Hello,

We are a small research group that studies how visitors at public fairs respond to robots. For our own experiments we need a wooden coffee-making robot cart: a hand cart with a stall on it, in which two puppets brew filter coffee. We need one, this year.

One press of a button should brew one cup from 15 g of beans, with at least 140 ml in a 7 oz paper cup (74 mm across the rim, 83 mm high). It should give at least four cups for each fill of water. We supply ceramic size 101 drippers with a 108 mm base; an attendant sets out filter and cup. Visitors should see each step, and the puppets should seem to do the work. Make them at least 380 mm tall. Their heads should turn 40° each way, and their eyes and brows 20°. Two still figures keep them company: one above the stall, and one beside it that holds a ribbon.

One person must roll the cart over 20 mm cable covers, through a doorway 850 mm wide and 2.2 m high, and into a lift 1.5 m deep. The whole outfit may weigh 65 kg. Children must see onto the counter, so keep it below 1 m.

It works indoors on level floors, from a 100 V socket, and may draw 930 W. Our mains leads end in IEC C13 connectors. Steam and spills must not reach the electrics, and the stored hot water must be out of visitors' reach. Fingers must be kept from the grinding parts by the ISO 13857 distances for children. One stop control must cut drives and heating, and releasing it must start nothing.

Our workshop covers wood, metal, plastics, printing, textiles and electronics, and outside suppliers do casting, moulding, sheet work and coating for us.

Regards

# The design

**What one cup asks for**

15 g of grounds hold back about 30 ml, so a 160 ml cup needs a 190 ml dose. I allow 0.3 kg of water while the vessel is still draining to its dose. With the vessel itself that makes about 0.4 kg, or 4 N, to lift. The cart's estimated mass is 55 kg as modelled; for rolling and strength I take the brief's 65 kg, or 638 N.

**The choices that shape the cart**

| Question | Option | At the brief's limits | Verdict |
|---|---|---|---|
| Rolling | Four 100 mm castors | 20 mm step, two at a time: 1.333 × 319 = 425 N | harder to push |
| | Two 400 mm wheels | 0.484 × 638 = 309 N | chosen |
| Water | Pump and spout | the lift is hidden | fails the show |
| | 400 mm dipper arm | 4 N × 0.4 m = 1.6 N m | over a servo's 0.66 N m |
| | Bucket on a line | 4 N × 15.8 mm = 0.06 N m | chosen |
| Grounds | Chute at 45° | 377 mm from mill to dripper, so the mill would pass through the roof | no |
| | Mill drawer on an arm | lifts 15 g in view | chosen |

**A cart that one hand can lift**

The wheels stand near the middle of the load. About 110 N down on the counter's far end lifts the stand (estimate). That is 110 × 0.328 = 36 N m, so the handle, 0.915 m from the axle, needs only 39 N. The price is a cart that tips easily toward its tail. When parked, a 35 mm chock under the stand levels the counter, and two pine props stand under the tail, 320 mm past the axle. The props go in first, while the bare stand leaves the tail 22 mm higher. The chock then sets two steel plates, welded under the tail's tube, into the props' grooves, so that a kick from the tail can't move them.

The frame is welded from 19 × 1.2 mm tube, with a 22 × 1.2 mm handle and stand.
- **Floor tubes:** the weakest section is at the deck screws. If all 65 kg stood on the four screws, 159 N × 120 mm over 138 mm³ gives 138 MPa, against a yield of 235 MPa.
- **Handle:** a level push of 309 N at its end gives 155 N × 388 mm / 387 mm³ = 155 MPa in each side, at the top rail.

**Carrying the grounds**

The mill's drawer sits on a jointed arm. A carriage draws it 100 mm out of the mill, and the elbow then turns it through 150° over the filter. A servo at the elbow would stand 44 mm deep beside a 21 mm arm. I keep it in the box and drive the elbow through eight wooden idlers, whose teeth show past the arm's plates. Nine meshes at about 90% each leave 0.26 of the servo's 0.66 N m. Pins stop the arm at both ends, and the lower one lines the drawer up with the mill whatever the gear play.

**Lifting hot water in view**

The 1.5 l kettle stands inside the cabinet, under a well in the counter. The bucket fills through a foot valve. Its overflow holes start 45 mm up: 43 cm² × 4.45 cm = 190 ml. Before the fifth cup 1.5 − 4 × 0.19 = 0.74 l remains, 59 mm deep. The lowered bucket hangs 8 mm off the kettle's floor, so the water still covers the holes' lower edge by 6 mm. The low-water switch, at 0.7 l, allows that fifth cup and then stops the brewing.

The line runs over a roof pulley, so the swinging post only guides the bucket sideways. A second line tips it. Self-locking worm winches hold both lines without power, and a load switch ends the lift at 12 N.

**A mill with a clear way through**

A motor above the burrs would block the beans, and one below would block the grounds. It therefore hangs to one side and drives a spoked wheel above the burrs, 54:17. Two felt rings keep beans out of the teeth.

**What each axis needs**

| Axis | Needs | Rated |
|---|---|---|
| Neck | 0.04 N m to start a 0.7 kg head in 0.1 s | 0.66 N m; a 6804 bearing takes the weight |
| Shoulder | 0.1 kg × 9.81 × 0.131 m = 0.13 N m | 0.66 N m |
| Elbow | 0.08 kg × 9.81 × 0.076 m = 0.06 N m; the lines' pull on the guiding hand is to be tested | 0.13 N m |
| Eyes, brows | under 0.01 N m, plus friction | 0.06 N m |
| Scoop slide | rail drag, a few newtons | 25 N |
| Scoop elbow | 0.09 N m with arm level and drawer full | 0.26 N m |
| Post swing | 4 N × sin 39° × 0.113 m = 0.28 N m | 0.66 N m |
| Hoist | 0.06 N m; 0.19 N m at the 12 N cut-off | 0.5 N m |
| Bucket tip | 0.17 N m | 0.8 N m (estimate) |
| Mill | to be tested | 1.5 × 54/17, less losses: 4 N m |

The post's two bearings lie 11 mm apart. A 2.5 N side pull 0.4 m above them loads each with about 90 N.

**Materials and processes for a single cart**

With one cart to build, nothing earns a mould or a die.

| Pieces | Material | Process and what it asks |
|---|---|---|
| Frame | mild steel S235 | sawn, bent and notched tube, welded; one bend radius per tube size |
| Planks, battens, roof posts | pine | sawn; gaps let the boards swell |
| Counter, roof deck, shelf | plywood | sawn sheet, routed where needed |
| Puppet boxes, scoop gears, arm plates | plywood, 4 to 12 mm | laser; tabs locate the torso's plates |
| Hands, eyes, forearms | beech | turned or sawn |
| Eye cranks and links | acetal | laser, holes drilled |
| Burr housing | aluminium 6061-T6 | milled, seats bored in one set-up |
| Mill wheel, pinion | phosphor bronze, stainless 303 | turned, broached, hobbed |
| Bucket | stainless 304 | spun, enamelled outside |
| Clothes | fabric | cut and sewn |
| Winch cover | PVC | cut from sheet and glued |

I buy the wheels, servos, winch motors, mill motor, burrs, rail, bearings, kettle, ball slides, power supplies, switches and cup sensor.

**Wet front, dry rear**

A plywood partition divides the cabinet. Kettle and well are in front, boards and supplies behind. The winch motors and the post's servo are in front too, where steam and spills would reach them. A PVC cover, bedded on the partition in silicone, therefore shuts in both motors, and the servo is one sealed to IP67. Short pipes stand up from the counter's cable and line holes, so a spill runs past them. Each puppet's supply and bus rise through one bored leg. The kettle's cord has a loop for the drawer's 245 mm travel. Mains passes inlet, earth-leakage breaker, stop button and no-volt-release switch before anything else.

**Putting it together and opening it again**

The frame comes first, then deck, battens, the wired partition, shelf and kettle drawer. Box, post and puppets go onto the counter, which then drops on as one unit. Door, roof, lines and rear hatch follow. Later, the hatch opens the electrics, the front planks and the cover come off for the winch motors, and each puppet opens from behind.

**Check against the brief**

- **Quantity:** met; one cart, without moulds. Delivery this year isn't shown; the bought parts' lead times are to be asked.
- **Doorway and lift:** met; 770 mm wide over the axles, 1,945 mm high, 1,304 mm long from handle to roof edge. That leaves 196 mm behind the handle, so whoever rolls it must ride beside it; please tell me the lift's width.
- **Mass, 65 kg:** to be weighed; 55 kg by estimate as modelled. The screen and all else that is asked for below must together keep within the remaining 10 kg. A screen of 3 mm polycarbonate right round the counter would take 2.76 m × 0.6 m × 3.6 kg/m² = 6 kg of that.
- **Rolling over 20 mm:** to be tested. It takes 309 N at axle height, but the handle is 0.65 m higher, so the cart must be lifted while it is drawn across: about 216 N of pull and 192 N of lift at once, by calculation. I can't count on that from one person, so ramps for the covers must be added. Lift off the kettle and empty the tray first.
- **Counter below 1 m:** met, 880 mm.
- **Cup:** about 160 ml from 15 g by calculation; to be tested. Each press brews one cup, but nothing weighs the beans: a dosing device, or a proven running time of the mill, has to be worked out. The cup and dripper given fit the stand.
- **Cups per fill:** five by calculation; to be tested.
- **Puppets:** met; 432 mm tall, heads ±45°, eyes and brows ±25°.
- **Still figures:** met.
- **Steps in view:** missed in part; the mill hides the grinding, and the cabinet hides the filling of the bucket. One puppet only mimes grinding. The other's line-guiding arm is limited to 15° at the shoulder and 20° at the elbow. Is it enough for you to hear the mill and see the bucket come up full?
- **Supply:** 930 W isn't shown. The kettle takes 600 W and the drives, all stalled, 30 A × 6 V + 9 A × 12 V = 288 W. The 42 W left don't cover the supplies' losses at 85% efficiency, so the controller must keep the kettle off while the drives run. At 100 V, 930 W is 9.3 A at best, on a 10 A C14 inlet; the power supplies' power factor may add to it, so the current is to be tested.
- **Steam and spills:** to be tested, and with them the heat of the winch motors under their cover and of the sealed servo beside the kettle.
- **Stored hot water:** missed. The door is locked, but a hand can pass the open 96 mm well, and a full kettle's water lies only about 50 mm below the counter's top. The moving bucket is open and hot, so an attendant must keep hands away. A clear screen from counter to roof must close in well, bucket, mill and scoop arm, with a keyed door for the attendant whose switch cuts the drives. Its line past the puppets and a way out for steam have to be worked out, within the 10 kg left.
- **ISO 13857:** met at the hopper; slots of 8 mm, 50 mm above the wheel, where 40 is asked. The drawing must allow no wider slot, for which 80 would be asked. Missed at the mill's mouth: a switch stops the mill when the drawer is out, but a finger could press it. The scoop's gears are exposed. The screen must keep fingers from both.
- **Stop control:** met; the start switch must be pressed again.

Other weak spots: on the chock alone the cart would tip at a slope of about 7°, or 5° with the kettle drawer out (estimates). The stool with its figure, the chock and the props stand on the floor, which leaves the cart about 50 kg, or 490 N. With the props in, tipping it takes 36 N m + 490 N × 0.32 m = 193 N m, or a level push of 219 N at the counter's height. But the wheels have no brake, so a level push also bears on the props' tops, and can turn them over at 490 N × 75 mm / 217 mm = 169 N or less; this is to be tested. Sideways the cart tips at about 490 N × 0.3 m / 0.88 m = 167 N. The props are loose, and a kick from the side can still knock them out, so whoever parks the cart must set them and keep an eye on them; without them nobody may lean on its tail. Among visitors that isn't enough: a wheel brake, props fixed to the frame and fold-out side feet must be drawn in. With a cup missing, or still full from the last brew, hot coffee could run off the counter. An infrared sensor behind the dripper stand therefore holds back the pour unless a cup has been set down since the last one. Its range is to be set and tested. A hand, or a full cup lifted and put back, can still deceive it, so the attendant must take each full cup away. The counter also needs a tray under the cup that holds a whole 190 ml dose.

The model that follows still lacks the screen, ramps, brake, fixed props, side feet and spill tray. I can't release it for building until they are in.

design.py (build123d, millimetres) builds the pieces and their assembly, and ends with product, the parts list, where each made piece names the folder of its shop programs. Its other words: bodies: what moves as one, the first standing still; joins: how the copies of a body hold; joints: a tree, each at 0 in the pose drawn; stops: copies that meet at the end of a range; loops: pins that close a linkage; couples: gears, screws, belts and cables; cables: drawn only; order: each copy with the way it comes from, and how far; show: about six seconds of the product at work; bends: pressed aside as the other moves; yearly: how many are made in a year; spec: the ratings, loads, sizes and flows of such a product; drives: what moves each axis; tools: tool points with their payload. Part 1 of 7:

FILE: design.py
"""Robot Cafe: a hand cart with a wooden stall in which two puppets, a mill, a scoop arm and a well bucket brew coffee."""

import math
from collections import defaultdict
from contextlib import contextmanager

from build123d import *


def sin(degrees):
    return math.sin(math.radians(degrees))


def cos(degrees):
    return math.cos(math.radians(degrees))


def polar(radius, degrees):
    return radius * cos(degrees), radius * sin(degrees)


def corners(x, y):
    return [(-x, -y), (x, -y), (x, y), (-x, y)]


RIGHT, LEFT, BACK, FRONT, UP, DOWN = (1, 0, 0), (-1, 0, 0), (0, 1, 0), (0, -1, 0), (0, 0, 1), (0, 0, -1)
SIDES = (-1, 1)
ON = (Align.CENTER, Align.CENTER, Align.MIN)
UNDER = (Align.CENTER, Align.CENTER, Align.MAX)
CLEAR = {2: 2.2, 2.5: 2.7, 3: 3.4, 4: 4.5, 5: 5.5, 6: 6.6, 8: 9}  # clearance drill for each screw
PILOT = {2: 1.4, 2.2: 1.6, 2.5: 1.7, 2.9: 2.1, 3: 2, 4: 2.7, 4.8: 3.2, 5: 3.3, 6: 4.5, 8: 6}  # pilot drill in wood
SUNK_HEAD = 6.72  # ISO 10642 M3
GLUE, MORTISE = 0.1, 0.2  # play of a glued dowel, and of a laser-cut tab
THIN, PLY, THICK, BOARD = 4, 6, 9, 12  # plywood and board thicknesses

# ---- stall
COUNTER_L, COUNTER_W, COUNTER_Z = 780, 600, 880
CABINET_L, CABINET_W, PLANK_W, PLANK_ROWS = 676, 450, 100, 6
CABINET_H = PLANK_W * PLANK_ROWS
DECK_Z = COUNTER_Z - BOARD - CABINET_H
SEAM, SWELL = 0.5, 1.2  # chamfer on the edges of boards, and the gap that lets each swell
GROOVE = SEAM + SWELL / 2
BATTEN = 30
BATTEN_X, BATTEN_Y = CABINET_L / 2 - BOARD - BATTEN / 2, CABINET_W / 2 - BOARD - BATTEN / 2
END_SCREW = 5  # the screws into the ends of a batten stand so far inward, to pass those of the planks
END_SCREWS = corners(BATTEN_X - END_SCREW, BATTEN_Y)
WALL_L = CABINET_L - 2 * BOARD
PLANK_SCREW = 25  # from the middle of a plank
ROW_Z = [(k + 0.5 - PLANK_ROWS / 2) * PLANK_W for k in range(PLANK_ROWS)]
PLANK_SCREWS = corners(BATTEN_X, PLANK_SCREW)
REAR_ROWS, HATCH_H, VENT_Z = 2, 300, 105
HATCH_SCREWS = corners(BATTEN_X, HATCH_H / 2 - PLANK_W / 2 + PLANK_SCREW)
POST_D, POST_X, POST_Y = 48, 350, 260
POST_FOOT_SCREW, POST_HEAD_SCREW, POST_HEAD_Y = 90, 70, -7  # lengths; the upper screw leans with the roof, and so starts off the middle
COUNTER_SEAM_X, WELL_BATTEN_X, WELL_BATTEN_Y, WELL_BATTEN_L, WELL_BATTEN_W, WELL_BATTEN_PITCH = 283, 247, -177.5, 150, 10, 44
WELL_BATTEN_SCREWS = [((k - 1.5) * WELL_BATTEN_PITCH, 0) for k in range(4)]
ROOF_SLOPE, ROOF_RUN, ROOF_BOARD_W, ROOF_BOARD_T, ROOF_BOARDS = 12, 680, 88, 10, 10
EAVE_Y, EAVE_Z = -370, 1418
ROOF_T = ROOF_BOARD_T + THICK
SIGN_L, SIGN_H, SIGN_T, SIGN_Y, SIGN_Z = 604, 225, 15, -125, 1481
SIGN_SCREW_X, SIGN_SCREW_Z = 275, 85
SIGN_POST_Y, SIGN_POST_TOP = SIGN_Y + POST_D / 2, SIGN_Z + SIGN_H - 5
SIGN_FOOT_Y = SIGN_POST_Y + 8  # the screw from below stays clear of the rebate
NOTICE_W, NOTICE_H, NOTICE_T, NOTICE_Z = 192, 270, 0.5, 493
PLINTH_L, PLINTH_X, PLINTH_FRONT, PLINTH_BACK, PLINTH_Z, PLINTH_SCREW_Y = 150, -8, -106, 30, 1509, -85
PLINTH_WELL_D = 10  # for the heads of the screws into the figure
PULLEY_X, PULLEY_Y, PULLEY_DROP, SHEAVE_D, SHEAVE_GROOVE, SHEAVE_PITCH, PULLEY_SCREW = 214, -104, 16, 25, 2.5, 7, 17
FAIRLEAD_L, FAIRLEAD_W, FAIRLEAD_T, FAIRLEAD_DROP, FAIRLEAD_SCREW, FAIRLEAD_BORE, FAIRLEAD_MOUTH = 70, 36, 6, 30, 28, 2.5, 6

# ---- cart
TUBE, HANDLE, TUBE_WALL, TUBE_BEND, HANDLE_BEND = 19, 22, 1.2, 57, 66
NOTCH_LAND = 4  # a notched tube ends this far short of the axis that it meets
RUNNER_W, RUNNER_H, RUNNER_Y = 36, 18, 135
DECK_X, DECK_PITCH, DECK_BOARDS, DECK_L, DECK_GAP, TAIL_W, TAIL_L = -480, 120, 7, 464, 1, 78, 306
DECK_CENTRES = [DECK_X + (k + 0.5) * DECK_PITCH for k in range(DECK_BOARDS)]
RUNNER_L = DECK_BOARDS * DECK_PITCH + TAIL_W
TAIL_BOARD_X, TAIL_SCREW = DECK_X + RUNNER_L - TAIL_W / 2, 20
DECK_SCREWS_X = DECK_CENTRES + [TAIL_BOARD_X + side * TAIL_SCREW for side in SIDES]
FLOOR_Z, RAIL_Z = DECK_Z - BOARD - RUNNER_H - TUBE / 2, 460
RAIL_Y, GUARD_Y, NOSE_X, TAIL_X = 255, 370, -425, 382
FLOOR_TUBE_X, TIE_TUBE_X, UPRIGHT_X, UPRIGHT_Y = 240, -416, -351, 185
CRUSH_D, CRUSH_WALL, CRUSH_L = 8, 1, 20  # sleeves that keep the deck screws from flattening the floor tubes
EARTH_AT, EARTH_TAB_L, EARTH_TAB_W, EARTH_HOLE, LOCK_WASHER_T = (-264, 100), 24, 20, 6, 0.9
COPE = 4  # the stand lies so deep in a notch of the guard
HANDLE_X = NOSE_X - (TUBE + HANDLE) / 2 + COPE
HANDLE_FOOT_Z, HANDLE_KNEE_Z, HANDLE_REACH, HANDLE_SLOPE = 255, 620, 470, 29
CHOCK_W, CHOCK_H, CHOCK_L, CHOCK_X = 48, 35, 530, -427
PROP_L, PROP_LIP, PROP_Y, PROP_PLATE_L = 110, 6, 200, 40  # the props under the tail, the depth of their grooves, and the plates that lie in these
GUARD_PATH = [(0, 0, 0), (0, -GUARD_Y, 0), (TAIL_X - NOSE_X, -GUARD_Y, 0), (TAIL_X - NOSE_X, 0, 0)]
TOP_RAIL_PATH = [(NOTCH_LAND, -RAIL_Y, 0), (TAIL_X - HANDLE_X, -RAIL_Y, 0), (TAIL_X - HANDLE_X, RAIL_Y, 0), (NOTCH_LAND, RAIL_Y, 0)]
_knee = HANDLE_KNEE_Z - HANDLE_FOOT_Z
_side = [(0, 0), (0, _knee), (-HANDLE_REACH * cos(HANDLE_SLOPE), _knee + HANDLE_REACH * sin(HANDLE_SLOPE))]
HANDLE_PATH = [(x, -RAIL_Y, z) for x, z in _side] + [(x, RAIL_Y, z) for x, z in _side[::-1]]
_drop = CHOCK_H + HANDLE / 2 - HANDLE_FOOT_Z
STAND_PATH = [(0, -RAIL_Y, 0), (0, -RAIL_Y, _drop), (0, RAIL_Y, _drop), (0, RAIL_Y, 0)]
WHEEL_D, TYRE_W, RIM_D, RIM_W, SPOKES, AXLE_D, WHEEL_X = 400, 44, 324, 26, 20, 10, 62  # 16 x 1.75, ETRTO 47-305
HUB_FLANGE_D, HUB_FLANGE_Y, HUB_W, SPOKE_D, SPOKE_CROSS, TREAD_BLOCKS = 46, 30, 76, 2, 54, 48
VALVE_STEM_D, VALVE_STEM_L = 8, 24
REFLECTOR_L, REFLECTOR_W, REFLECTOR_T, REFLECTOR_R, REFLECTOR_TURN = 84, 34, 8, 102, 56
DROPOUT_T, DROPOUT_TOP, DROPOUT_TIP, DROPOUT_TAIL = 4, 70, 32, 14
DROPOUT_RISE = FLOOR_Z - TUBE / 2 - WHEEL_D / 2
HUB_SPAN = GUARD_Y - RAIL_Y - DROPOUT_T
STOOL_SOLE = 4
STOOL_AT, STOOL_TURN, STOOL_Z, STOOL_RING_D, STOOL_LEG_R, STOOL_FOOT_H, SEAT_T = (-762, -398), -61, 455, 288, 180, 28, 14

# ---- bought drives
SERVO = dict(length=40.4, width=20, ears=54.5, pitch=49.5, across=10, hole=4.4, up=10, down=26.7, axis=10.1, collar=13, neck=1.6,
             spline=5.9, horn=20, horn_t=3, top=17, circle=14, thread=3, taps=4)  # standard size, 25-tooth disc horn
MICRO = dict(length=22.8, width=12.2, ears=32.3, pitch=27.8, across=0, hole=2.4, up=6.8, down=15.9, axis=6.1, collar=11.6, neck=4,
             spline=4.8, horn=12.6, horn_t=2, top=15, circle=9, thread=2, taps=2)  # micro size, 21-tooth disc horn
EAR_T, SERVO_PLAY = 2.5, 0.5
LEAD_NOTCH = 6  # at the end of a servo's window, for the lead and its grommet
BEARING_BORE, BEARING_D, BEARING_W, BEARING_INNER, BEARING_OUTER = 20, 32, 7, 23.8, 28.2  # 6804
BEARING_SEAT, BEARING_LEDGE, SPINDLE_COLLAR, SPINDLE_D, LEAD_IN = 32.02, 29, 23, 19.96, 0.5
SMALL_BORE, SMALL_D, SMALL_W, SMALL_INNER, SMALL_OUTER = 5, 11, 5, 6.9, 9.1  # 685
SMALL_LEDGE, SMALL_COLLAR = 9.5, 7  # what bears on its outer ring, and on its inner one

# ---- puppets; heights from the soles, the face looks along -y
CLOTH = 1
FOOT_W, FOOT_L, FOOT_H, FOOT_X, FOOT_Y = 60, 95, 15, 33, -8
BOOT_W, BOOT_L, BOOT_H, BOOT_X, BOOT_Y = 66, 125, 32, 36, -8
LEG_W, LEG_D, LEG_X, LEG_PIPE_D, LEG_BORE_Y, LEG_SCREW_Y = 34, 40, 30, 12, -8, 9
LEG_BORE = LEG_PIPE_D + GLUE
HIP_Z, TORSO_TOP, TORSO_W, TORSO_D, TAB_W = 130, 254, 110, 72, 20
TORSO_IN = TORSO_D - 2 * PLY
TORSO_H, TORSO_MID = TORSO_TOP - HIP_Z, (TORSO_TOP + HIP_Z) / 2
LEDGE_Z = TORSO_TOP - PLY - THIN
BACK_SCREWS = corners((TORSO_W - THICK) / 2, 36)
NECK_Y, HEAD_BACK, HEAD_Z, NECK_L, NECK_DECK_W, NECK_TAB = -10, 12, 262, 26, 32, 14
NECK_COLLAR_H = HEAD_Z - (LEDGE_Z + THIN + BEARING_W)
NECK_DECK_Z = HEAD_Z - NECK_L - SERVO["top"] - THICK
NECK_SLOT_Y, NECK_SLOT_L, NECK_SLOT_W, NECK_SLOT_EASE = 18, 56, 14, 3  # way for the head's leads
SHOULDER_Z, SHOULDER_D, SHOULDER_L, UPPER_ARM = 225, 28, 38, 55
SHOULDER_X = TORSO_W / 2 - THICK - EAR_T + SERVO["top"]
ARM_LEAD_AT, ARM_LEAD_D = (-17, 15), 14  # beside the shoulder servo, wide enough for a plug
FOREARM_L, FOREARM_W, FOREARM_H, FOREARM_GAP, POCKET_W, POCKET_R = 58, 33, 28, 2.5, 16.2, 3.2
HAND_D, HAND_FLAT, HAND_SCREW_SEAT, HAND_BORE, HAND_OPENING, ROD_D, ROD_L = 40, 18, 10, 7, 12, 10, 256
ROD_END_R, ROD_NECK_AT, ROD_NECK_D, ROD_NECK_W = 4, 9, 8, 2
ROD_CLEAR = 25  # the shoulders rise so many degrees before the arms straighten, so that the rod passes the legs
HAND_X = SHOULDER_X + SHOULDER_L - FOREARM_GAP - FOREARM_W / 2
HEAD_W, HEAD_D, HEAD_H, HEAD_BATTEN = 150, 130, 170, 10
BIG_HEAD_W, BIG_HEAD_D, BIG_HEAD_H = 164, 136, 174
EYE_D, EYE_HOLE, EYE_X, EYE_Y, EYE_Z, EYE_TOP, EYE_STALK, PUPIL_D, PUPIL_DEPTH = 50, 48, 31, -45, 42, 24, 9, 19, 6
EYE_BORE, EYE_ROOT, PUPIL_PROUD = 4.8, 2, 0.5
EYELID_W, EYELID_R, EYELID_TURN, EYELID_SINK = 3.5, 34, 58, 1.5
EYE_FOOT = EYE_Z - PLY - 3.4  # down to the nut on the head's floor
WIRE_D, WIRE_IN, WIRE_UP, WIRE_BEND, EYE_CRANK = 2, 12, 9, 2, 34
EYE_WIRE_PATH = [(0, WIRE_IN, 0), (0, EYE_CRANK, 0), (0, EYE_CRANK, WIRE_UP)]
LINK_T, LINK_W, EYE_SERVO_Y, CRANK_Z, CRADLE_L = 3, 8, 16, 42, 46
CRADLE_H = CRANK_Z - MICRO["top"] - PLY
BROW_L, BROW_H, BROW_X, BROW_Z, BROW_GAP, BROW_SHAFT_D, BROW_SEAT = 46, 9, 30, 81, 0.5, 4, 4.5
BROW_BORE, BROW_CLIP_D, BROW_CLIP_T, BROW_TAIL, BROW_CHAMFER = 3.9, 3.2, 0.6, 2.5, 0.3  # the shafts are knurled and pressed in
FIXED_BROW_L, FIXED_BROW_H, FIXED_BROW_X = 40, 7, 28
BROW_TEETH, BULKHEAD_Y, BULKHEAD_H, BULKHEAD_DOOR, BULKHEAD_DOOR_H = 30, 2, 112, 104, 56
BROW_GEAR_Y = BULKHEAD_Y + PLY + EAR_T - MICRO["top"]
BROW_SHAFT_L = HEAD_D / 2 + BROW_GAP + BROW_SEAT + BROW_GEAR_Y - 0.5
HEAD_LEAD_AT, HEAD_LEAD_D = (0, 30), 12
NOSE_D, NOSE_L, NOSE_Z = 10, 24, 24
DOME_D, DOME_FLANGE, DOME_FLANGE_T, DOME_X, DOME_Z, DOME_BROW_Z, DOME_NOSE_Z = 38, 44, 3, 28.5, 44, 72, 30
JAW_W, JAW_H, JAW_T = 32, 21, 9
NECK_PEG_D, PEG_D, PEG_IN, PEG_ARM, LEG_DOWEL_L, DOLL_ARM_L, DOLL_ARM_W = 14, 10, 28, 20, 48, 104, 30
NECK_BLOCK_W, NECK_BLOCK_H = 45, 25
DOLL_ARM_H, DOLL_WRIST, BURNER_SCREW = 22, 93, 14
DOLL_ARM_X = SHOULDER_X + SHOULDER_L + THIN - DOLL_ARM_W
RAISED_L, RAISED_TURN, RAISED_X, CUFF_L, CUFF_H, CUFF_R, CUFF_START = 84, 25, 61, 30, 44, 9, 8
BURNER_W, BURNER_H, BURNER_WALL, BURNER_REACH, FINGER_D, FINGER_L, FINGER_PITCH = 55, 54, 1.5, 92, 12, 30, 16
FINGER_R, PALM_HOLE, NOZZLE_FLOOR = 2, 14, 6
NOZZLE_D, NOZZLE_L, NOZZLE_BORE, NOZZLE_PIN, NOZZLE_X, THUMB_X = 28, 22, 20, 12, 9, -17
SHIRT_W, SHIRT_D, SHIRT_R, SHIRT_Z, ARMHOLE_D, ARMHOLE_Z, ARMHOLE_H, YOKE_HOLE = 115, 90, 14, 150, 18, 220, 44, 60
SHIRT_H = TORSO_TOP + CLOTH - SHIRT_Z
SLEEVE_R, SLEEVE_CUFF, SLEEVE_DROP, SLEEVE_X, SLEEVE_EDGE = 19, 23, 36, 59, 4
STRAP_W, STRAP_X, STRAP_SPREAD, STRAP_SPAN, STRAP_R, STRAP_TOP, STRAP_END = 14, 36, 12, 93.6, 1, TORSO_TOP + CLOTH, 154
TROUSER_ROWS = [(22, 8, 90, 54, 36), (75, 5, 76, 52, 31), (130, -20, 62.5, 49, 22), (168, -30, 59, 47, 13)]  # one leg inside: z, x from and to, half depth, radius
CROTCH_Z, CROTCH_R = 96, 4.5
HEM_TOP, WAISTBAND_Z, BAND_PROUD, BAND_RAMP = 34, 147, 0.8, 3
WELT_W, WELT_Z, WELT_POCKET_X, WELT_POCKET_R = 2, 122, 58, 22  # the seam up the middle, and the edge of each pocket
BUTTON_D, BUTTON_T, BUTTON_R, BUTTON_Z, BUTTON_Y, BUTTON_HOLE, BUTTON_DISH_D, BUTTON_DISH = 19, 4, 1.5, 158, 49.8, 2, 12, 1
TWINE_D, TWINE_REACH, RIBBON_OUT = 1, 32, 28
SCARF_W, SCARF_H, SCARF_POINT, RIBBON_W, RIBBON_L, RIBBON_POINT = 124, 14, 36, 58, 225, 22
MILLER_AT, MILLER_TURN = (-350, 100), 33
POURER_AT, POURER_TURN = (286, 112), -48
ROOF_FIGURE_AT, STOOL_FIGURE_AT, STOOL_FIGURE_TURN, STOOL_HEAD_TURN = (-18, -24), (-794, -378), 19, 15

# ---- dark box and scoop arm; y runs into the box from the middle of its front
BOX_AT, BOX_TURN, BOX_W, BOX_D, BOX_H, BOX_BATTEN, WINDOW = (-44, 31), 34, 170, 228, 172, 15, 54
BOX_BOARD_H = (BOX_H - THICK) / 2
BOX_POSTS = corners(BOX_W / 2 - THICK - BOX_BATTEN / 2, BOX_D / 2 - THICK - BOX_BATTEN / 2)
BOX_SCREW_IN, BOX_SCREW_Z, LID_W, LID_SEAMS = 4, 26, 161, (-64, -17, 30)
BOX_SIDE_SCREWS = corners(BOX_POSTS[2][1] - BOX_SCREW_IN, BOX_SCREW_Z)
BOX_LEAD_AT, BOX_PIPE_D, BOX_PIPE_WALL = (-42, -10), 20, 1  # from the middle of the floor
MODULE, BACKLASH, IDLER_TEETH, PINION_TEETH = 2, 0.2, 17, 24
GEAR_PITCH = MODULE * IDLER_TEETH
IDLERS_UP, IDLERS_BACK = 4, 5
CORNER_Y, CORNER_Z, SCOOP_TRAVEL, SCOOP_RAISED, SCOOP_SWING = -130, 77, 100, 39, 150
ARM_GAP, ARM_FRONT, ARM_REAR, ARM_BELOW, ARM_ABOVE, ARM_END = 13, 22, 10, 20, 14, 13
AXLE_SLEEVE_D, AXLE_SCREW_HOLE = SMALL_BORE - 0.02, 3.1
ELBOW = (0, IDLERS_UP * GEAR_PITCH)
ARM_PINS = [(0, k * GEAR_PITCH) for k in range(IDLERS_UP, 0, -1)] + [(k * GEAR_PITCH, 0) for k in range(IDLERS_BACK)]
DRIVE_X = IDLERS_BACK * GEAR_PITCH
PINION_X = DRIVE_X + 48
SADDLE_L, SADDLE_X0, SADDLE_X1, WALL_TOP, WALL_TABS = BOX_D - 2 * THICK - SCOOP_TRAVEL, 6.5, 50, 48, (-30, 30)
SADDLE_X = THICK + SADDLE_L / 2 - CORNER_Y
WALL_SCREWS = [(DRIVE_X - 20, -3), ((DRIVE_X + PINION_X) / 2, 6), ((DRIVE_X + PINION_X) / 2, -12)]
SLIDE_X, SLIDE_L, SLIDE_W, SLIDE_H, SLIDE_PITCH, BLOCK_L, BLOCK_W, BLOCK_TOP, BLOCK_HOLES = 34, 170, 12, 8, 25, 45.4, 27, 13, 20  # MGN12H
SLIDE_SCREWS = (-3 * SLIDE_PITCH, 0, 3 * SLIDE_PITCH)
SADDLE_Z = THICK + BLOCK_TOP
HORN_PLANE = ARM_GAP / 2 + THIN + THICK + EAR_T - SERVO["top"]
RACK_GAPS, RACK_TABS = range(-3, 20), (10, 90)  # from under the pinion
RACK_H = CORNER_Z - MODULE * PINION_TEETH / 2 - THICK
SCOOP_ARM_L, SCOOP_ARM_W, CHEEK_L, CHEEK_H, CHEEK_SCREW = 116, 24, 20, 30, 5
SPACER_D, STOP_EAR_R, STOP_LEVEL_X, STOP_OVER_X = 6, 6, 26, 18  # the two stops of the scoop, so far along its arm
DRAWER_L, DRAWER_W, DRAWER_H, DRAWER_WALL, DRAWER_Y, DRAWER_FRONT_W, DRAWER_FRONT_H, DRAWER_R, DRAWER_BEVEL = 64, 64, 34, 4, -11.5, 78, 42, 4, 2.5
DRAWER_END, DRAWER_NOSE = 3, 2  # the far wall, and its lead-in to the mill's mouth

# ---- mill; heights from the lid of the box
MILL_W, MILL_BASE_W, MILL_TOP_W, MILL_PLATE_T, OVOLO_R, OVOLO_STEP, MILL_H, MILL_MOUTH = 88, 108, 104, 10, 6, 2, 76, 39
MILL_Y = CORNER_Y + SCOOP_TRAVEL + SCOOP_ARM_L + PLY + MILL_W / 2
MILL_SCREW_X, MILL_HOLD_AT = (MILL_W - PLY) / 2, [(22, 24), (-22, -28)]
MILL_TOP_Z = MILL_PLATE_T + MILL_H
HOPPER_Z = MILL_TOP_Z + MILL_PLATE_T
FOOT_FLANGE_D, FOOT_FLANGE_T, HOPPER_NECK_D, HOPPER_NECK_H, HOPPER_HUB_D, HOPPER_HUB_H = 80, 4, 52, 16, 16, 48
HOPPER_BOLTS = [polar(35, turn) for turn in (45, 225)]
BOWL_T = 0.8
BOWL = [(22, BOWL_T), (25, BOWL_T), (32, 6.5), (38, 16), (42, 31), (45, 35)]  # inside: radius, height
STAR_D, STAR_T = 28, 5
GRID_D, GRID_T, GRID_LIFT, GRID_SLOT, GRID_RINGS, GRID_RIB_W, GRID_CORNER, GRID_SCREW, GRID_TAP = 63, 2, 16, 8, (10.5, 21), 8, 2, 15, 9  # deep in the bowl
BURR_D, BURR_H, BURR_EAR_T, BURR_BOLT_X, CONE_Z = 38, 18, 3, 32, 52
BURR_BLOCK_W, BURR_BLOCK_Z, BURR_SEAT, BURR_TAP = 75, 57, 38.02, 9
CHAMBER_D, CHAMBER_Z, SPIGOT_D, SPIGOT_Z, THROAT_D = 58, 72, 57.96, 81, 58.5  # the gears' chamber, and the hopper's spigot that shuts it
BEAN_WAY_HUB_R, BEAN_WAY_R, RIB_W, RIB_Z, WINDOW_CORNER = 8.2, 22, 6, 91.5, 4.5  # the ribs end a bean's length above the wheel
FELT_D, FELT_BORE, FELT_T, FELT_GAP = 51, 44.5, 2, 1.5
MILL_SHAFT_D, MILL_SHAFT_Z, MILL_SHAFT_L, MILL_FLAT, MILL_FLAT_L, MILL_THREAD_L, MILL_RELIEF = 7.96, 49.5, 110.5, 3.3, 32.5, 13, 2.5
CLIP_D, CLIP_T, CLIP_Z, MILL_RELIEF_D, MILL_BACKLASH = 6, 0.7, 1.75, 6.2, 0.15
MILL_WHEEL_TEETH, MILL_WHEEL_T, MILL_WHEEL_HUB_D, MILL_WHEEL_WAY_R, MILL_SPOKE_W = 54, 6, 16, 21.5, 5  # module 1
MILL_WHEEL_Z = CHAMBER_Z + FELT_GAP
MILL_WHEEL_FLOAT = 0.5  # over the cone burr
MILL_WHEEL_HUB_L = MILL_WHEEL_Z - CONE_Z - BURR_H - MILL_WHEEL_FLOAT
MILL_PINION_TEETH, MILL_PINION_Z, MILL_PINION_T, MILL_PINION_HUB_D, MILL_PINION_H, PINION_POCKET_D, PINION_POCKET_Z = 17, 73.2, 7, 12, 12.3, 20, 71
JACK_TURN = 135
JACK_AT = polar((MILL_WHEEL_TEETH + MILL_PINION_TEETH) / 2, JACK_TURN)
JACK_Z, JACK_HUB_D, JACK_HUB_L, JACK_BORE_L, JACK_L, JACK_SCREW_Z, JACK_LEAD_IN = -10, 15, 19, 16, 95, 7, 0.8
DRAWER_SWITCH_AT, DRAWER_LEAD_AT, DRAWER_LEAD_D = (-4, 30.4), (14, 30), 5
MOTOR_PLATE_W, MOTOR_PLATE_L, MOTOR_PLATE_SCREWS = 44, 74, [(0, -28), (0, 28)]

# ---- well, post, bucket and dripper
WELL_AT, WELL_D, WELL_EDGE, LINE_HOLES, LINE_D = (245, -108), 96, 2, [(248, 28), (262, 28)], 1.6
SHEAVE_LINE_R = SHEAVE_D / 2 - SHEAVE_GROOVE + LINE_D / 2
PIPE_L, PIPE_WALL, LINE_PIPE_D, LINE_PIPE_L = 30, 0.5, 6, 16  # a pipe stands up from each hole of the counter, and keeps spilt water out of it
MAST_AT, MAST_TURN, MAST_W, MAST_D, MAST_H, MAST_EDGE, MAST_LIFT = (162, -35), -47, 34, 40, 430, 3, 2
MAST_COVER_SCREWS = (300, 418)
MAST_SPIGOT, MAST_COUNTERBORE, MAST_PIN_Z = 50, 6, 16
MAST_PIPE_D, MAST_PIPE_L, MAST_PIPE_IN, MAST_POCKET_W, MAST_POCKET_H, MAST_POCKET_R = 25, 20, 11, 26, 10, 3  # the mast's foot hoods its pipe
BAR_D, BAR_L, BAR_Z, BAR_IN, GUIDE_X, GUIDE_Y, GUIDE_D = 10, 165, 382, 24, 112, -12, 5
TIP_GUIDE_X, TIP_GUIDE_Y, TIP_GUIDE_D, TIP_GUIDE_WIRE, TIP_GUIDE_L = 96, 56, 6, 2.5, 55  # the eye of the tip line, far enough behind the bar to turn the bucket over
STEADY_Z, STEADY_L, STEADY_W, STEADY_SLOPE, STEADY_SCREWS = 345, 62, 12, 22, (-1, 7)
STEADY_SCREWS_Z = [STEADY_Z + z for z in STEADY_SCREWS]
MAST_PLATE_L, MAST_PLATE_W, MAST_PLATE_X, MAST_TAP = 70, 48, -13, 8
HOUSING_W, HOUSING_T, BEARING_GAP = 66, 20, 4
HOUSING_BORE = 2 * BEARING_W + BEARING_GAP
MAST_PLATE_SCREWS, HOUSING_SCREWS = ([(MAST_PLATE_X + x, y) for x, y in corners(28, across)] for across in (17, 26))
MAST_HORN = BOARD + HOUSING_T  # under the top of the counter
MAST_SPINDLE_L = MAST_HORN + MAST_LIFT + MAST_SPIGOT
BUCKET_D, BUCKET_H, BUCKET_T, BUCKET_R, BUCKET_DROP = 75, 72, 0.5, 3, 14
DOSE_H, OVERFLOW_D, OVERFLOW_TURNS = 45, 8, (120, 145)  # 190 ml stay under these holes, which lie uppermost as it pours
LUG_W, LUG_L, LUG_T, LUG_HOLE = 8, 26, 0.8, 2.2
TIP_LUG_OUTLINE, TIP_LUG_HOLE = [(0, 4), (5.5, 11), (5.5, 15), (0, 21)], (2.8, 13)  # sloped both ways, so that it slides off the edge of the well
VALVE_D, VALVE_STEM, VALVE_BARB, VALVE_PORT_D, VALVE_PORT_R, VALVE_PORTS = 35, 4, 5.2, 8, 11, 6
BAIL_D, BAIL_R, BAIL_RISE, BAIL_HOOK, BAIL_BEND, BAIL_Z = 1.6, 40.5, 52, 8, 1.6, 1172
HOIST_UP, HOIST_DOWN, HOIST_POURING, TIP_RANGE, TIP_RATIO, OVER_DRIPPER = 82, 318, 35, 110, 4.55, -52
BAIL_TURN = round(MAST_TURN + OVER_DRIPPER + math.degrees(math.atan2(GUIDE_X - TIP_GUIDE_X, TIP_GUIDE_Y - GUIDE_Y)))  # as it pours, square to the line between the two eyes
DRIPPER_AT, DRIPPER_TURN, RING_D, RING_Z, STAND_WIRE, STAND_FOOT_R, STAND_KNEE_R, STAND_SOCKET = (111, -154), -10, 100, 142, 4, 76, 69, 4
STAND_LEG_PATH = [(RING_D / 2, 0, RING_Z - STAND_WIRE / 2), (RING_D / 2, 0, 108), (STAND_KNEE_R, 0, 68), (STAND_FOOT_R, 0, 20), (STAND_FOOT_R, 0, -STAND_SOCKET)]
STAND_BEND, STAND_LEGS = 30, (90, 210, 330)
DRIPPER_BASE_D, DRIPPER_BASE_T, DRIPPER_H, DRIPPER_WALL = 108, 7, 64, 4
DRIPPER_LOW, DRIPPER_RIM = (36, 13), (53, 49)  # half axes
FILTER_H, FILTER_T, CUP_TOP, CUP_BOTTOM, CUP_H, CUP_T = 86, 0.4, 74, 54, 83, 0.5
CUP_SENSOR_BOX, CUP_SENSOR_HOLES, CUP_SENSOR_R, CUP_SENSOR_TURN, CUP_SENSOR_Z, CUP_SENSOR_CABLE = (20, 10.8, 31), (2.8, 28.2), 72, 150, 12, 3.5  # between two legs of the stand
SENSOR_POST_W, SENSOR_POST_H, SENSOR_POST_SCREW = 22, 46, 5  # the screw from below stands off the middle, to pass those of the sensor

# ---- inside the cabinet; on the partition x runs to the right as seen from the rear
PARTITION_Y, PARTITION_SCREW_Z, MIDDLE_SCREW_Y = 6, 240, -5
PARTITION_BATTEN_Y = PARTITION_Y - BATTEN / 2
SIDE_PLANK_SCREWS = [(y, 0) for y in (-BATTEN_Y, MIDDLE_SCREW_Y, BATTEN_Y)]
SHELF_Z, SHELF_L, SHELF_W, SHELF_SCREW_Y, CLEAT_T, CLEAT_H = 598, WALL_L - 2 * BATTEN, PARTITION_Y + CABINET_W / 2 - BOARD, 50, 20, 36
SHELF_Y = PARTITION_Y - SHELF_W / 2
SHELF_SCREWS, CLEAT_SCREW_Y = corners((SHELF_L - CLEAT_T) / 2, SHELF_SCREW_Y), (BATTEN_Y + PARTITION_BATTEN_Y) / 2
KETTLE_AT, KETTLE_TURN, KETTLE_D, KETTLE_H, KETTLE_BASE, KETTLE_BOSS, KETTLE_PLUG, KETTLE_PLUG_Z = (247, -102), 135, 130, 190, 45, 5, (24, 30, 22), 22
TRAY_L, TRAY_W, TRAY_H, TRAY_RIM, TRAY_T, TRAY_R, TRAY_PLAY, CORD_LOOP_X = 330, 140, 54, 8, 0.8, 12, 1, 15
TRAY_X = KETTLE_AT[0] + (KETTLE_D - TRAY_L) / 2 + 1.5
TRAY_BOARD_L, TRAY_BOARD_W, TRAY_BOARD_T, TRAY_RECESS, GRIP_X, GRIP_L, GRIP_W = 352, 152, 15, 6, 155, 60, 16
BALL_SLIDE_L, BALL_SLIDE_W, BALL_SLIDE_H, BALL_SLIDE_T, BALL_SLIDE_INNER, BALL_SLIDE_TRAVEL = 350, 35, 10, 1.2, 26.6, 245
BALL_D, BALL_Y, BALL_Z, BALL_ROW_L, BALL_SLIDE_LUG, BALL_SLIDE_HOLE, ACCESS_D = 4, 14.8, 5.8, 90, 3, 4.3, 9
CABINET_RAIL_HOLES, DRAWER_RAIL_HOLES = [(-37, 0), (-336, 0)], [(-69, 0), (-293, 0)]  # from the front end
BALL_SLIDES_AT = [(SHELF_L / 2 - 1, KETTLE_AT[1] + side * 52) for side in SIDES]
COLLAR_D, COLLAR_BORE, COLLAR_T, COLLAR_H, COLLAR_LIP, COLLAR_LIP_BORE = 139, 126, 4, 14, 8, 132
COLLAR_SCREWS = [polar(58, turn) for turn in (90, 200, 340)]
DOOR_ROWS, DOOR_Y, DOOR_GAP, DOOR_HINGE_Z = 3, -17.5, 1, 75  # on the door and its jamb x runs to the rear from the hinges, and y up from the middle
DOOR_H = DOOR_ROWS * PLANK_W - SWELL
DOOR_LOCK_AT, POT_STOP_AT, POT_STOP_L, POT_STOP_W, POT_STOP_SCREW = (-147, -130), (KETTLE_AT[1] - DOOR_Y, -61), 100, 20, 35
JAMB_SCREWS = [(y - DOOR_Y, k * PLANK_W) for y in (MIDDLE_SCREW_Y, BATTEN_Y) for k in (-1, 0, 1)]
SERVO_BOARD_L, SERVO_BOARD_W, CONTROLLER_L, CONTROLLER_W, PCB_T, PCB_INSET, PCB_LIFT = 72, 44, 120, 84, 1.6, 4, 6
SERVO_BOARD_HOLES = corners(SERVO_BOARD_L / 2 - PCB_INSET, SERVO_BOARD_W / 2 - PCB_INSET)
CONTROLLER_HOLES = corners(CONTROLLER_L / 2 - PCB_INSET, CONTROLLER_W / 2 - PCB_INSET)
TORSO_BOARD_Z = 161
SERVO_SUPPLY_L, SERVO_SUPPLY_W, LOGIC_SUPPLY_L, LOGIC_SUPPLY_W, SUPPLY_H, SUPPLY_SCREW = 215, 115, 159, 97, 30, 39
RELAY_L, RELAY_W, RELAY_H, RELAY_SCREW, HEAT_PLATE, HEAT_PLATE_T = 60, 45, 23, 23.8, 120, 3
FUSES_AT, FUSES_BOX, FUSES_SCREW, CASE_EAR = (190, -215), (86, 42, 28), 37, 3
CORD_CLIP_AT = (-20, 195)
SERVO_SUPPLY_AT, LOGIC_SUPPLY_AT, RELAY_AT, STRIP_AT = (150, -120), (180, 10), (200, 130), (60, 130)
CONTROLLER_AT, PANEL_BOARD_AT = (-60, 0), (-60, 130)
STRIP_L, STRIP_W, STRIP_H, STRIP_PITCH, STRIP_SCREW = 80, 22, 17, 12, 24
WINCH_AT = [(-233, -233), (-278, -278)]
WINCH_COVER_AT, WINCH_COVER_BOX, WINCH_COVER_WALL, WINCH_COVER_RIM = (-194.5, -252.5), (201, 93, 50), 1.5, 14
WINCH_COVER_SCREWS = [(107.5, -35.5), (107.5, 53.5), (4, 53.5), (-88, 53.5)]
WINCH_HOLES, WINCH_BOX, WINCH_END, WINCH_SHAFT, WINCH_SHAFT_L, WINCH_FLAT = [(x, y) for x in (-25, 8) for y in (-9, 9)], (46, 32, 25), 14.5, 6, 14, 2.5
DRUM_D, DRUM_FLANGE, DRUM_W, DRUM_LIP, DRUM_HUB_D, DRUM_HUB_L, DRUM_Z = 30, 38, 12, 2, 16, 7, 7
POT_D, POT_L, POT_BUSH, POT_BUSH_L, POT_SHAFT_L, POT_NUT, POT_NUT_T = 22, 19, 9, 8, 20, 12, 2.4  # ten-turn potentiometer
POT_LIFT, POT_PLATE_T, POT_PLATE_L, POT_PLATE_W = 38, 2, 42, 28
BEAD_D, BEAD_L, BEAD_Z = 14, 12, 514
LIMIT_T, LIMIT_SCREW, LEVER_L, LEVER_RISE, LIMIT_BESIDE, LIMIT_REACH, LIMIT_EYE_Y, PAD_L, PAD_W = 6.4, 4.75, 40, 8, 27, 11, -10, 48, 22
LIMIT_AT = [(LIMIT_BESIDE - LINE_HOLES[0][0], BEAD_Z + travel + side * (BEAD_L / 2 + LIMIT_REACH) - DECK_Z - CABINET_H / 2) for travel, side in ((HOIST_DOWN, 1), (-HOIST_UP, -1))]
LOAD_BOX, LOAD_HOLES, LOAD_ROLLER_D, LOAD_ROLLER_X, LOAD_REACH = (27.8, 15.9, 10.3), [(-11.1, -5.15), (11.1, 5.15)], 4.8, -9, 17  # V3 microswitch
LOAD_PUSH, LOAD_EYE, LOAD_PAD_L, LOAD_PAD_W, LOAD_PAD_AT = 9.5, (-19, 15), 42, 38, (-4, 3)  # its roller holds the hoist line so far aside
LOAD_AT = (LOAD_REACH + LINE_D / 2 - LOAD_PUSH - LINE_HOLES[0][0], WINCH_AT[0][1] + 46)
PARTITION_WAYS, PARTITION_WAY_D = [(-120, 235), (-150, 110), (-110, -222), (-150, 150), (-80, 235)], 20
GROMMET_BORE, GROMMET_D, GROMMET_LIP = 9, 23, 2
STOP_X, BREW_X, START_X, BREAKER_X, INLET_X, BUTTON_CUT, BUTTON_POCKET_D, BUTTON_POCKET = -40, -200, 50, 150, 245, 22.3, 35, 6
BREAKER_FACE, BREAKER_CUT, BREAKER_BEHIND, BREAKER_SCREW = (80, 44, 3), (56, 34), 50, 35
START_FACE, START_CUT, START_BEHIND, START_SCREW = (64, 34, 3), (46, 24), 44, 27.5
SUPPLY_STEP, SUPPLY_POLES = 14, {"L": -30, "N": -20, "PE": -10, "second -": 0, "-": 10, "+": 20, "second +": 30}
SERVO_PORTS = [(7 * (k - 3.5), 15) for k in range(8)]  # keyed 3-pole sockets, JST XH
SERVO_POWER_PORT, SERVO_BUS_PORT = (-17, -14), (18, -15)
CONTROLLER_PORTS = {"supply": (52, -6), "mill": (52, 16), "hoist": (-12, -35), "tip": (-36, -35), "lower limit": (12, -35), "upper limit": (-44, 35), "thermistor": (-32, 35),
                    "pourer": (-18, 35), "counter": (-4, 35), "miller": (10, 35), "relay": (24, 35), "drawer": (38, 35), "brew": (26, -35), "level": (40, -35),
                    "hoist pot": (8, -5), "tip pot": (20, -5), "cup": (-52, 0)}

# ---- butt hinge and cam lock of the door
BUTT_HINGE_L, BUTT_HINGE_W, BUTT_HINGE_T, BUTT_HINGE_K, BUTT_HINGE_PIN, BUTT_HINGE_N = 40, 40, 1.1, 4.6, 2.4, 3
BUTT_HINGE_HOLE, BUTT_HINGE_SINK, BUTT_HINGE_HX, BUTT_HINGE_HY = 3.3, 5.5, 11.3, 12
LOCK_D, LOCK_FLAT, LOCK_L, LOCK_HEAD, LOCK_HEAD_H, LOCK_PLUG, LOCK_NUT, LOCK_NUT_T, LOCK_PLAY = 19, 16, 16, 23, 2.5, 13, 22, 3, 0.2
LOCK_CAM_L, LOCK_CAM_W, LOCK_CAM_T, LOCK_CRANK = 35, 16, 2, 14

# ---- IEC inlet
INLET_W = 50  # overall width
INLET_H = 51.5  # overall height
INLET_CORE = 31  # width of the flange without its screw lugs
INLET_T = 3  # flange thickness
INLET_CUT_W = 27.5  # cut-out width
INLET_CUT_H = 47.5  # cut-out height
INLET_CUT_R = 2  # largest corner radius of the cut-out
INLET_SCREWS = [-20, 20]  # screws from the middle, along x
INLET_SCREW = 3.4  # screw hole, countersunk for M3
INLET_INLET_Y = -13.5  # middle of the inlet from the middle of the cut-out
INLET_FUSE_Y = 0.3  # middle of the fuse drawer
INLET_SWITCH_Y = 14  # middle of the switch
INLET_TILT = 9  # the rocker's tilt to either side
INLET_BEHIND = 24  # depth of the body behind the panel's outside
INLET_TAB = 4.8  # tab width, 0.8 thick
INLET_TAB_L = 8  # tab length

# ---- mill motor
GEARMOTOR_D = 36  # gearbox diameter
GEARMOTOR_MOTOR = 35.8  # motor diameter
GEARMOTOR_GEAR = 39.5  # gearbox length
GEARMOTOR_CAN = 57  # motor length behind it
GEARMOTOR_SHAFT = 8  # shaft diameter
GEARMOTOR_FLAT = 7  # shaft thickness at the flat
GEARMOTOR_CUT = 15  # length of the flat
GEARMOTOR_E = 20  # shaft length from the front face
GEARMOTOR_BOSS = 22  # centring boss diameter
GEARMOTOR_BH = 2.5  # centring boss height
GEARMOTOR_PCD = 28  # bolt circle
GEARMOTOR_N = 4  # tapped holes
GEARMOTOR_MS = 3  # thread of the holes
GEARMOTOR_DEEP = 7  # depth of the holes
MOTOR_HOLES = [polar(GEARMOTOR_PCD / 2, 45 + 90 * k) for k in range(GEARMOTOR_N)]

# ---- bushes of the mill
BUSH_BORE = 8  # shaft diameter
BUSH_OD = 12  # outside diameter
BUSH_L = 8  # length in all, flange included
BUSH_FLANGE = 16  # flange diameter
BUSH_T = 2  # flange thickness
BUSH_CH = 0.4  # chamfers

# ---- nylon P-clip
CORD_D = 7  # diameter of the cord that it holds
P_CLIP_W = 10  # width of the band
P_CLIP_T = 1.2  # thickness of the band
P_CLIP_BEND = 1  # inner radius of the upper leg's bend
P_CLIP_HOLE = 4.4  # screw hole
P_CLIP_SCREW = 11.5  # from the cord's axis to the screw
P_CLIP_END = 16.5  # from the cord's axis to the legs' end
P_CLIP_LEGS = 2 * P_CLIP_T + 0.2


# ---------------------------------------------------------------- features that many pieces share


def at(origin, z=UP, x=None):
    """A place whose z axis, and x axis if given, point these ways."""
    return Plane(origin, x_dir=x, z_dir=z).location


def on_top(points, z):
    return [Pos(x, y, z) for x, y in points]


def from_below(points, z=0):
    return [at((x, y, z), DOWN) for x, y in points]


def drill(places, d, depth, sink=0):
    """Holes down the -z of each place; sink is the diameter of a 90 degree countersink."""
    with Locations(*places):
        Cylinder(d / 2, depth, align=UNDER, mode=Mode.SUBTRACT)
        if sink:
            Cone(d / 2, sink / 2, (sink - d) / 2, align=UNDER, mode=Mode.SUBTRACT)


def countersink(places, screw, depth):
    drill(places, CLEAR[screw], depth, 2 * screw)


def punch(points, d):
    with Locations(*points):
        Circle(d / 2, mode=Mode.SUBTRACT)


def window(points, width, height):
    with Locations(*points):
        Rectangle(width, height, mode=Mode.SUBTRACT)


def groove(places, length, depth=GROOVE):
    """V-grooves along the x of each place, in the face that it stands on."""
    with Locations(*places):
        Box(length, depth * math.sqrt(2), depth * math.sqrt(2), rotation=(45, 0, 0), mode=Mode.SUBTRACT)


def outline(points, plane=Plane.XZ):
    """A closed outline of straight lines; as (radius, z) it is the half section of a turned piece."""
    with BuildSketch(plane) as sketch:
        Polygon(*points, align=None)
    return sketch.sketch


def block(length, width, height, edge=0):
    """A sawn length along x on z = 0, its upper long edges chamfered by edge."""
    with BuildPart() as piece:
        Box(length, width, height, align=ON)
        if edge:
            chamfer(piece.edges().filter_by(Axis.X).group_by(Axis.Z)[-1], edge)
    return piece.part


def dowel(d, length):
    with BuildPart() as piece:
        Cylinder(d / 2, length, align=ON)
    return piece.part


def sleeve(d, bore, length):
    with BuildPart() as piece:
        Cylinder(d / 2, length, align=ON)
        drill([Pos(0, 0, length)], bore, length)
    return piece.part


def bent(path, radius, d, wall=0):
    """Tube or wire along straight runs with bends of one radius."""
    with BuildPart() as piece:
        with BuildLine() as line:
            FilletPolyline(*path, radius=radius)
        with BuildSketch(Plane(path[0], z_dir=Vector(path[1]) - Vector(path[0]))):
            Circle(d / 2)
            if wall:
                Circle(d / 2 - wall, mode=Mode.SUBTRACT)
        sweep(path=line.wire())
    return piece.part


def tooth(module, teeth, backlash):
    """One 20 degree involute tooth on +x; each flank is an arc through three of its points."""
    pitch = module * teeth / 2
    base, root, tip = pitch * cos(20), pitch - 1.25 * module, pitch + module

    def flank(radius, side):
        pressure = math.acos(min(base / radius, 1))
        half = math.pi / 2 / teeth - backlash / 4 / pitch + math.tan(math.radians(20)) - math.radians(20) - math.tan(pressure) + pressure
        return polar(radius, side * math.degrees(half))

    low = max(base, root)
    with BuildSketch() as sketch:
        with BuildLine():
            for side in SIDES:
                ThreePointArc(flank(low, side), flank((low + tip) / 2, side), flank(tip, side))
            Line(flank(tip, -1), flank(tip, 1))
            Polyline(flank(low, -1), (0, 0), flank(low, 1))
        make_face()
    return sketch.sketch


def toothing(teeth, module=MODULE, backlash=BACKLASH, keep=None):
    """The outline of a spur gear with a tooth on +x; keep lists the teeth of a sector."""
    one = tooth(module, teeth, backlash)
    with BuildSketch() as sketch:
        Circle(module * (teeth / 2 - 1.25))
        with Locations(*[Rot(0, 0, 360 * k / teeth) for k in keep or range(teeth)]):
            add(one)
    return sketch.sketch


def servo_middle(size):
    return size["axis"] - size["length"] / 2


def ear_holes(size):
    return sorted({(servo_middle(size) + x, y) for x, y in corners(size["pitch"] / 2, size["across"] / 2)})

def horn_holes(size, count=2):
    return [polar(size["circle"] / 2, 360 * k / count) for k in range(count)]


def servo_seat(size, place, depth, screw, notch=False):
    """Window and pilot holes for a servo whose output stands on place; they go down its -z. One that goes in bottom first needs the notch."""
    with Locations(place * Pos(servo_middle(size), 0)):
        Box(size["length"] + SERVO_PLAY, size["width"] + SERVO_PLAY, depth, align=UNDER, mode=Mode.SUBTRACT)
    if notch:
        drill([place * Pos(size["axis"] + SERVO_PLAY / 2, 0)], LEAD_NOTCH, depth)
    drill([place * Pos(x, y) for x, y in ear_holes(size)], PILOT[screw], depth)


def roof_z(y, below=0):
    """Height of the roof's top at y, or of a plane so far below it."""
    return EAVE_Z + (y - EAVE_Y) * sin(ROOF_SLOPE) / cos(ROOF_SLOPE) - below / cos(ROOF_SLOPE)


def up_roof(y, below=0):
    """How far up the roof, from its middle, that point lies."""
    return (y - EAVE_Y - below * sin(ROOF_SLOPE)) / cos(ROOF_SLOPE) - ROOF_RUN / 2


def plan(origin, turn, points):
    """Points of something that stands turned at origin, seen from above."""
    return [(origin[0] + x * cos(turn) - y * sin(turn), origin[1] + x * sin(turn) + y * cos(turn)) for x, y in points]


LEG_SCREWS = [(side * LEG_X, LEG_SCREW_Y) for side in SIDES]
LEG_BORES = [(side * LEG_X, LEG_BORE_Y) for side in SIDES]
ROOF_NORMAL = (0, -sin(ROOF_SLOPE), cos(ROOF_SLOPE))
ROOF_BOARD_X = [(k + 0.5 - ROOF_BOARDS / 2) * ROOF_BOARD_W for k in range(ROOF_BOARDS)]
ROOF_POST_SCREWS = [(x, up_roof(y + POST_HEAD_Y, ROOF_T)) for x, y in corners(POST_X, POST_Y)]
ROOF_SIGN_SCREWS = [(side * SIGN_SCREW_X, up_roof(SIGN_FOOT_Y)) for side in SIDES]
ROOF_PLINTH_SCREWS = [(side * ROOF_BOARD_W / 2, up_roof(PLINTH_SCREW_Y)) for side in SIDES]
ROOF_PULLEY_SCREWS = [(PULLEY_X + side * PULLEY_SCREW, up_roof(PULLEY_Y, ROOF_T)) for side in SIDES]
ROOF_FAIRLEAD_SCREWS = [(PULLEY_X + side * FAIRLEAD_SCREW, up_roof(PULLEY_Y, ROOF_T)) for side in SIDES]
COUNTER_FIGURES = [(MILLER_AT, MILLER_TURN), (POURER_AT, POURER_TURN)]
BOX_MIDDLE = plan(BOX_AT, BOX_TURN, [(0, BOX_D / 2)])[0]
STAND_FEET = plan(DRIPPER_AT, DRIPPER_TURN, [polar(STAND_FOOT_R, turn) for turn in STAND_LEGS])
SENSOR_POST_Y = (CUP_SENSOR_BOX[1] + SENSOR_POST_W) / 2
CUP_SENSOR_HOLE, SENSOR_POST_HOLE = plan(DRIPPER_AT, DRIPPER_TURN + CUP_SENSOR_TURN, [(CUP_SENSOR_R, 0), (CUP_SENSOR_R, SENSOR_POST_Y + SENSOR_POST_SCREW)])
MILLER_HOLE, POURER_HOLE = plan(*COUNTER_FIGURES[0], LEG_BORES[1:])[0], plan(*COUNTER_FIGURES[1], LEG_BORES[:1])[0]
BOX_HOLE = plan(BOX_MIDDLE, BOX_TURN, [BOX_LEAD_AT])[0]
SCOOP_STOPS = [plan(ELBOW, turn, [(x, side * (SCOOP_ARM_W + SPACER_D) / 2)])[0] for turn, x, side in ((0, STOP_LEVEL_X, -1), (SCOOP_SWING, STOP_OVER_X, 1))]


# ---------------------------------------------------------------- cart


def notched_tube(span, holes=()):
    """A straight tube along x between two tubes that run along y, span apart."""
    with BuildPart() as tube:
        with BuildSketch(Plane.YZ):
            Circle(TUBE / 2)
            Circle(TUBE / 2 - TUBE_WALL, mode=Mode.SUBTRACT)
        extrude(amount=span / 2 - NOTCH_LAND, both=True)
        drill([at((side * span / 2, TUBE, 0), BACK) for side in SIDES], TUBE, 2 * TUBE)
        if holes:
            drill([Pos(x, 0, TUBE) for x in holes], CRUSH_D + GLUE, 2 * TUBE)
    return tube.part


def make_guard():
    with BuildPart() as guard:
        add(bent(GUARD_PATH, TUBE_BEND, TUBE, TUBE_WALL))
        drill([Pos(HANDLE_X - NOSE_X, -RAIL_Y, TUBE)], HANDLE, 2 * TUBE)
    return guard.part


def make_floor_rail():
    return notched_tube(TAIL_X - NOSE_X)


def make_floor_tube():
    return notched_tube(2 * RAIL_Y, (-RUNNER_Y, RUNNER_Y))


def make_crush_sleeve():
    return sleeve(CRUSH_D, CRUSH_D - 2 * CRUSH_WALL, CRUSH_L)


def make_earth_tab():
    """The stud is the origin; the edge at +x is welded to a floor tube."""
    with BuildPart() as tab:
        with BuildSketch():
            with Locations((-FLOOR_TUBE_X - TUBE / 2 - EARTH_AT[0], 0)):
                Rectangle(EARTH_TAB_L, EARTH_TAB_W, align=(Align.MAX, Align.CENTER))
            punch([(0, 0)], CLEAR[4])
        extrude(amount=DROPOUT_T)
    return tab.part


def make_tie_tube():
    return notched_tube(2 * RAIL_Y)


def make_upright():
    return notched_tube(RAIL_Z - FLOOR_Z)


def make_top_rail():
    with BuildPart() as rail:
        add(bent(TOP_RAIL_PATH, TUBE_BEND, TUBE, TUBE_WALL))
        drill([Pos(0, side * RAIL_Y, TUBE) for side in SIDES], HANDLE, 2 * TUBE)
    return rail.part


def make_handle():
    return bent(HANDLE_PATH, HANDLE_BEND, HANDLE, TUBE_WALL)


def make_stand():
    return bent(STAND_PATH, HANDLE_BEND, HANDLE, TUBE_WALL)


def make_dropout():
    with BuildPart() as dropout:
        with BuildSketch():
            Polygon((-DROPOUT_TIP / 2, -DROPOUT_TAIL), (DROPOUT_TIP / 2, -DROPOUT_TAIL), (DROPOUT_TOP / 2, DROPOUT_RISE), (-DROPOUT_TOP / 2, DROPOUT_RISE), align=None)
            with Locations((0, -DROPOUT_TAIL / 2 - 0.15)):
                SlotCenterToCenter(DROPOUT_TAIL, AXLE_D + 0.3, rotation=90, mode=Mode.SUBTRACT)
        extrude(amount=DROPOUT_T)
    return dropout.part


def make_wheel():
    with BuildPart() as wheel:
        revolve(outline([(RIM_D / 2 - 16, -6), (RIM_D / 2 - 10, -RIM_W / 2), (RIM_D / 2, -RIM_W / 2), (RIM_D / 2, RIM_W / 2), (RIM_D / 2 - 10, RIM_W / 2), (RIM_D / 2 - 16, 6)]))
        Cylinder(14, HUB_W)
        with Locations((0, 0, -HUB_FLANGE_Y), (0, 0, HUB_FLANGE_Y)):
            Cylinder(HUB_FLANGE_D / 2, 4)
        spokes = []
        for k in range(SPOKES):
            turn, side, lead = 360 * k / SPOKES, SIDES[k % 2], SIDES[k // 2 % 2]
            inner = Vector(*polar(HUB_FLANGE_D / 2 - 3, turn + lead * SPOKE_CROSS), side * (HUB_FLANGE_Y + lead * 1.6))
            outer = Vector(*polar(RIM_D / 2 - 13, turn), side * 2)
            spokes.append(Solid.make_cylinder(SPOKE_D / 2, (outer - inner).length, Plane(inner, z_dir=outer - inner)))
        add(spokes)
        with Locations(Rot(0, 0, 180 / SPOKES) * at((RIM_D / 2 - 14, 0, 0), LEFT)):
            Cylinder(VALVE_STEM_D / 2, VALVE_STEM_L, align=ON)
        drill([Pos(0, 0, HUB_W)], AXLE_D + 0.1, 2 * HUB_W)
    return wheel.part


def make_tyre():
    with BuildPart() as tyre:
        Torus((WHEEL_D - TYRE_W) / 2, TYRE_W / 2)
        Cylinder(RIM_D / 2, TYRE_W, mode=Mode.SUBTRACT)
        with Locations(*[Rot(0, 0, 360 * k / TREAD_BLOCKS) * Pos(WHEEL_D / 2, 0, SIDES[k % 2] * 13) for k in range(TREAD_BLOCKS)]):
            Box(16, 4, 16, mode=Mode.SUBTRACT)
    return tyre.part


def make_axle():
    with BuildPart() as axle:
        Cylinder(AXLE_D / 2, HUB_SPAN + 2 * DROPOUT_T + 26)
        with Locations(*[(0, 0, side * (HUB_SPAN + HUB_W + 0.4) / 4) for side in SIDES]):
            Cylinder(9, (HUB_SPAN - HUB_W - 0.4) / 2)
    return axle.part


def make_reflector():
    with BuildPart() as reflector:
        with BuildSketch():
            Ellipse(REFLECTOR_W / 2, REFLECTOR_L / 2)
        extrude(amount=REFLECTOR_T / 2, both=True)
    return reflector.part


def make_chock():
    return block(CHOCK_L, CHOCK_W, CHOCK_H)


def make_tail_prop():
    """The plate under the guard's tail tube lies in its groove."""
    height = FLOOR_Z - TUBE / 2 - DROPOUT_T + PROP_LIP
    with BuildPart() as prop:
        Box(PROP_L, CHOCK_W, height, align=ON)
        with Locations((0, 0, height)):
            Box(PROP_PLATE_L + 1, CHOCK_W, 2 * PROP_LIP, mode=Mode.SUBTRACT)
    return prop.part


def make_prop_plate():
    return block(PROP_PLATE_L, CHOCK_W, DROPOUT_T)


def make_runner():
    middle = DECK_X + RUNNER_L / 2
    with BuildPart() as runner:
        Box(RUNNER_L, RUNNER_W, RUNNER_H, align=ON)
        drill(on_top([(x - middle, 0) for x in DECK_SCREWS_X], RUNNER_H), PILOT[3], RUNNER_H)
        drill(from_below([(side * FLOOR_TUBE_X - middle, 0) for side in SIDES]), PILOT[4.8], RUNNER_H)
    return runner.part
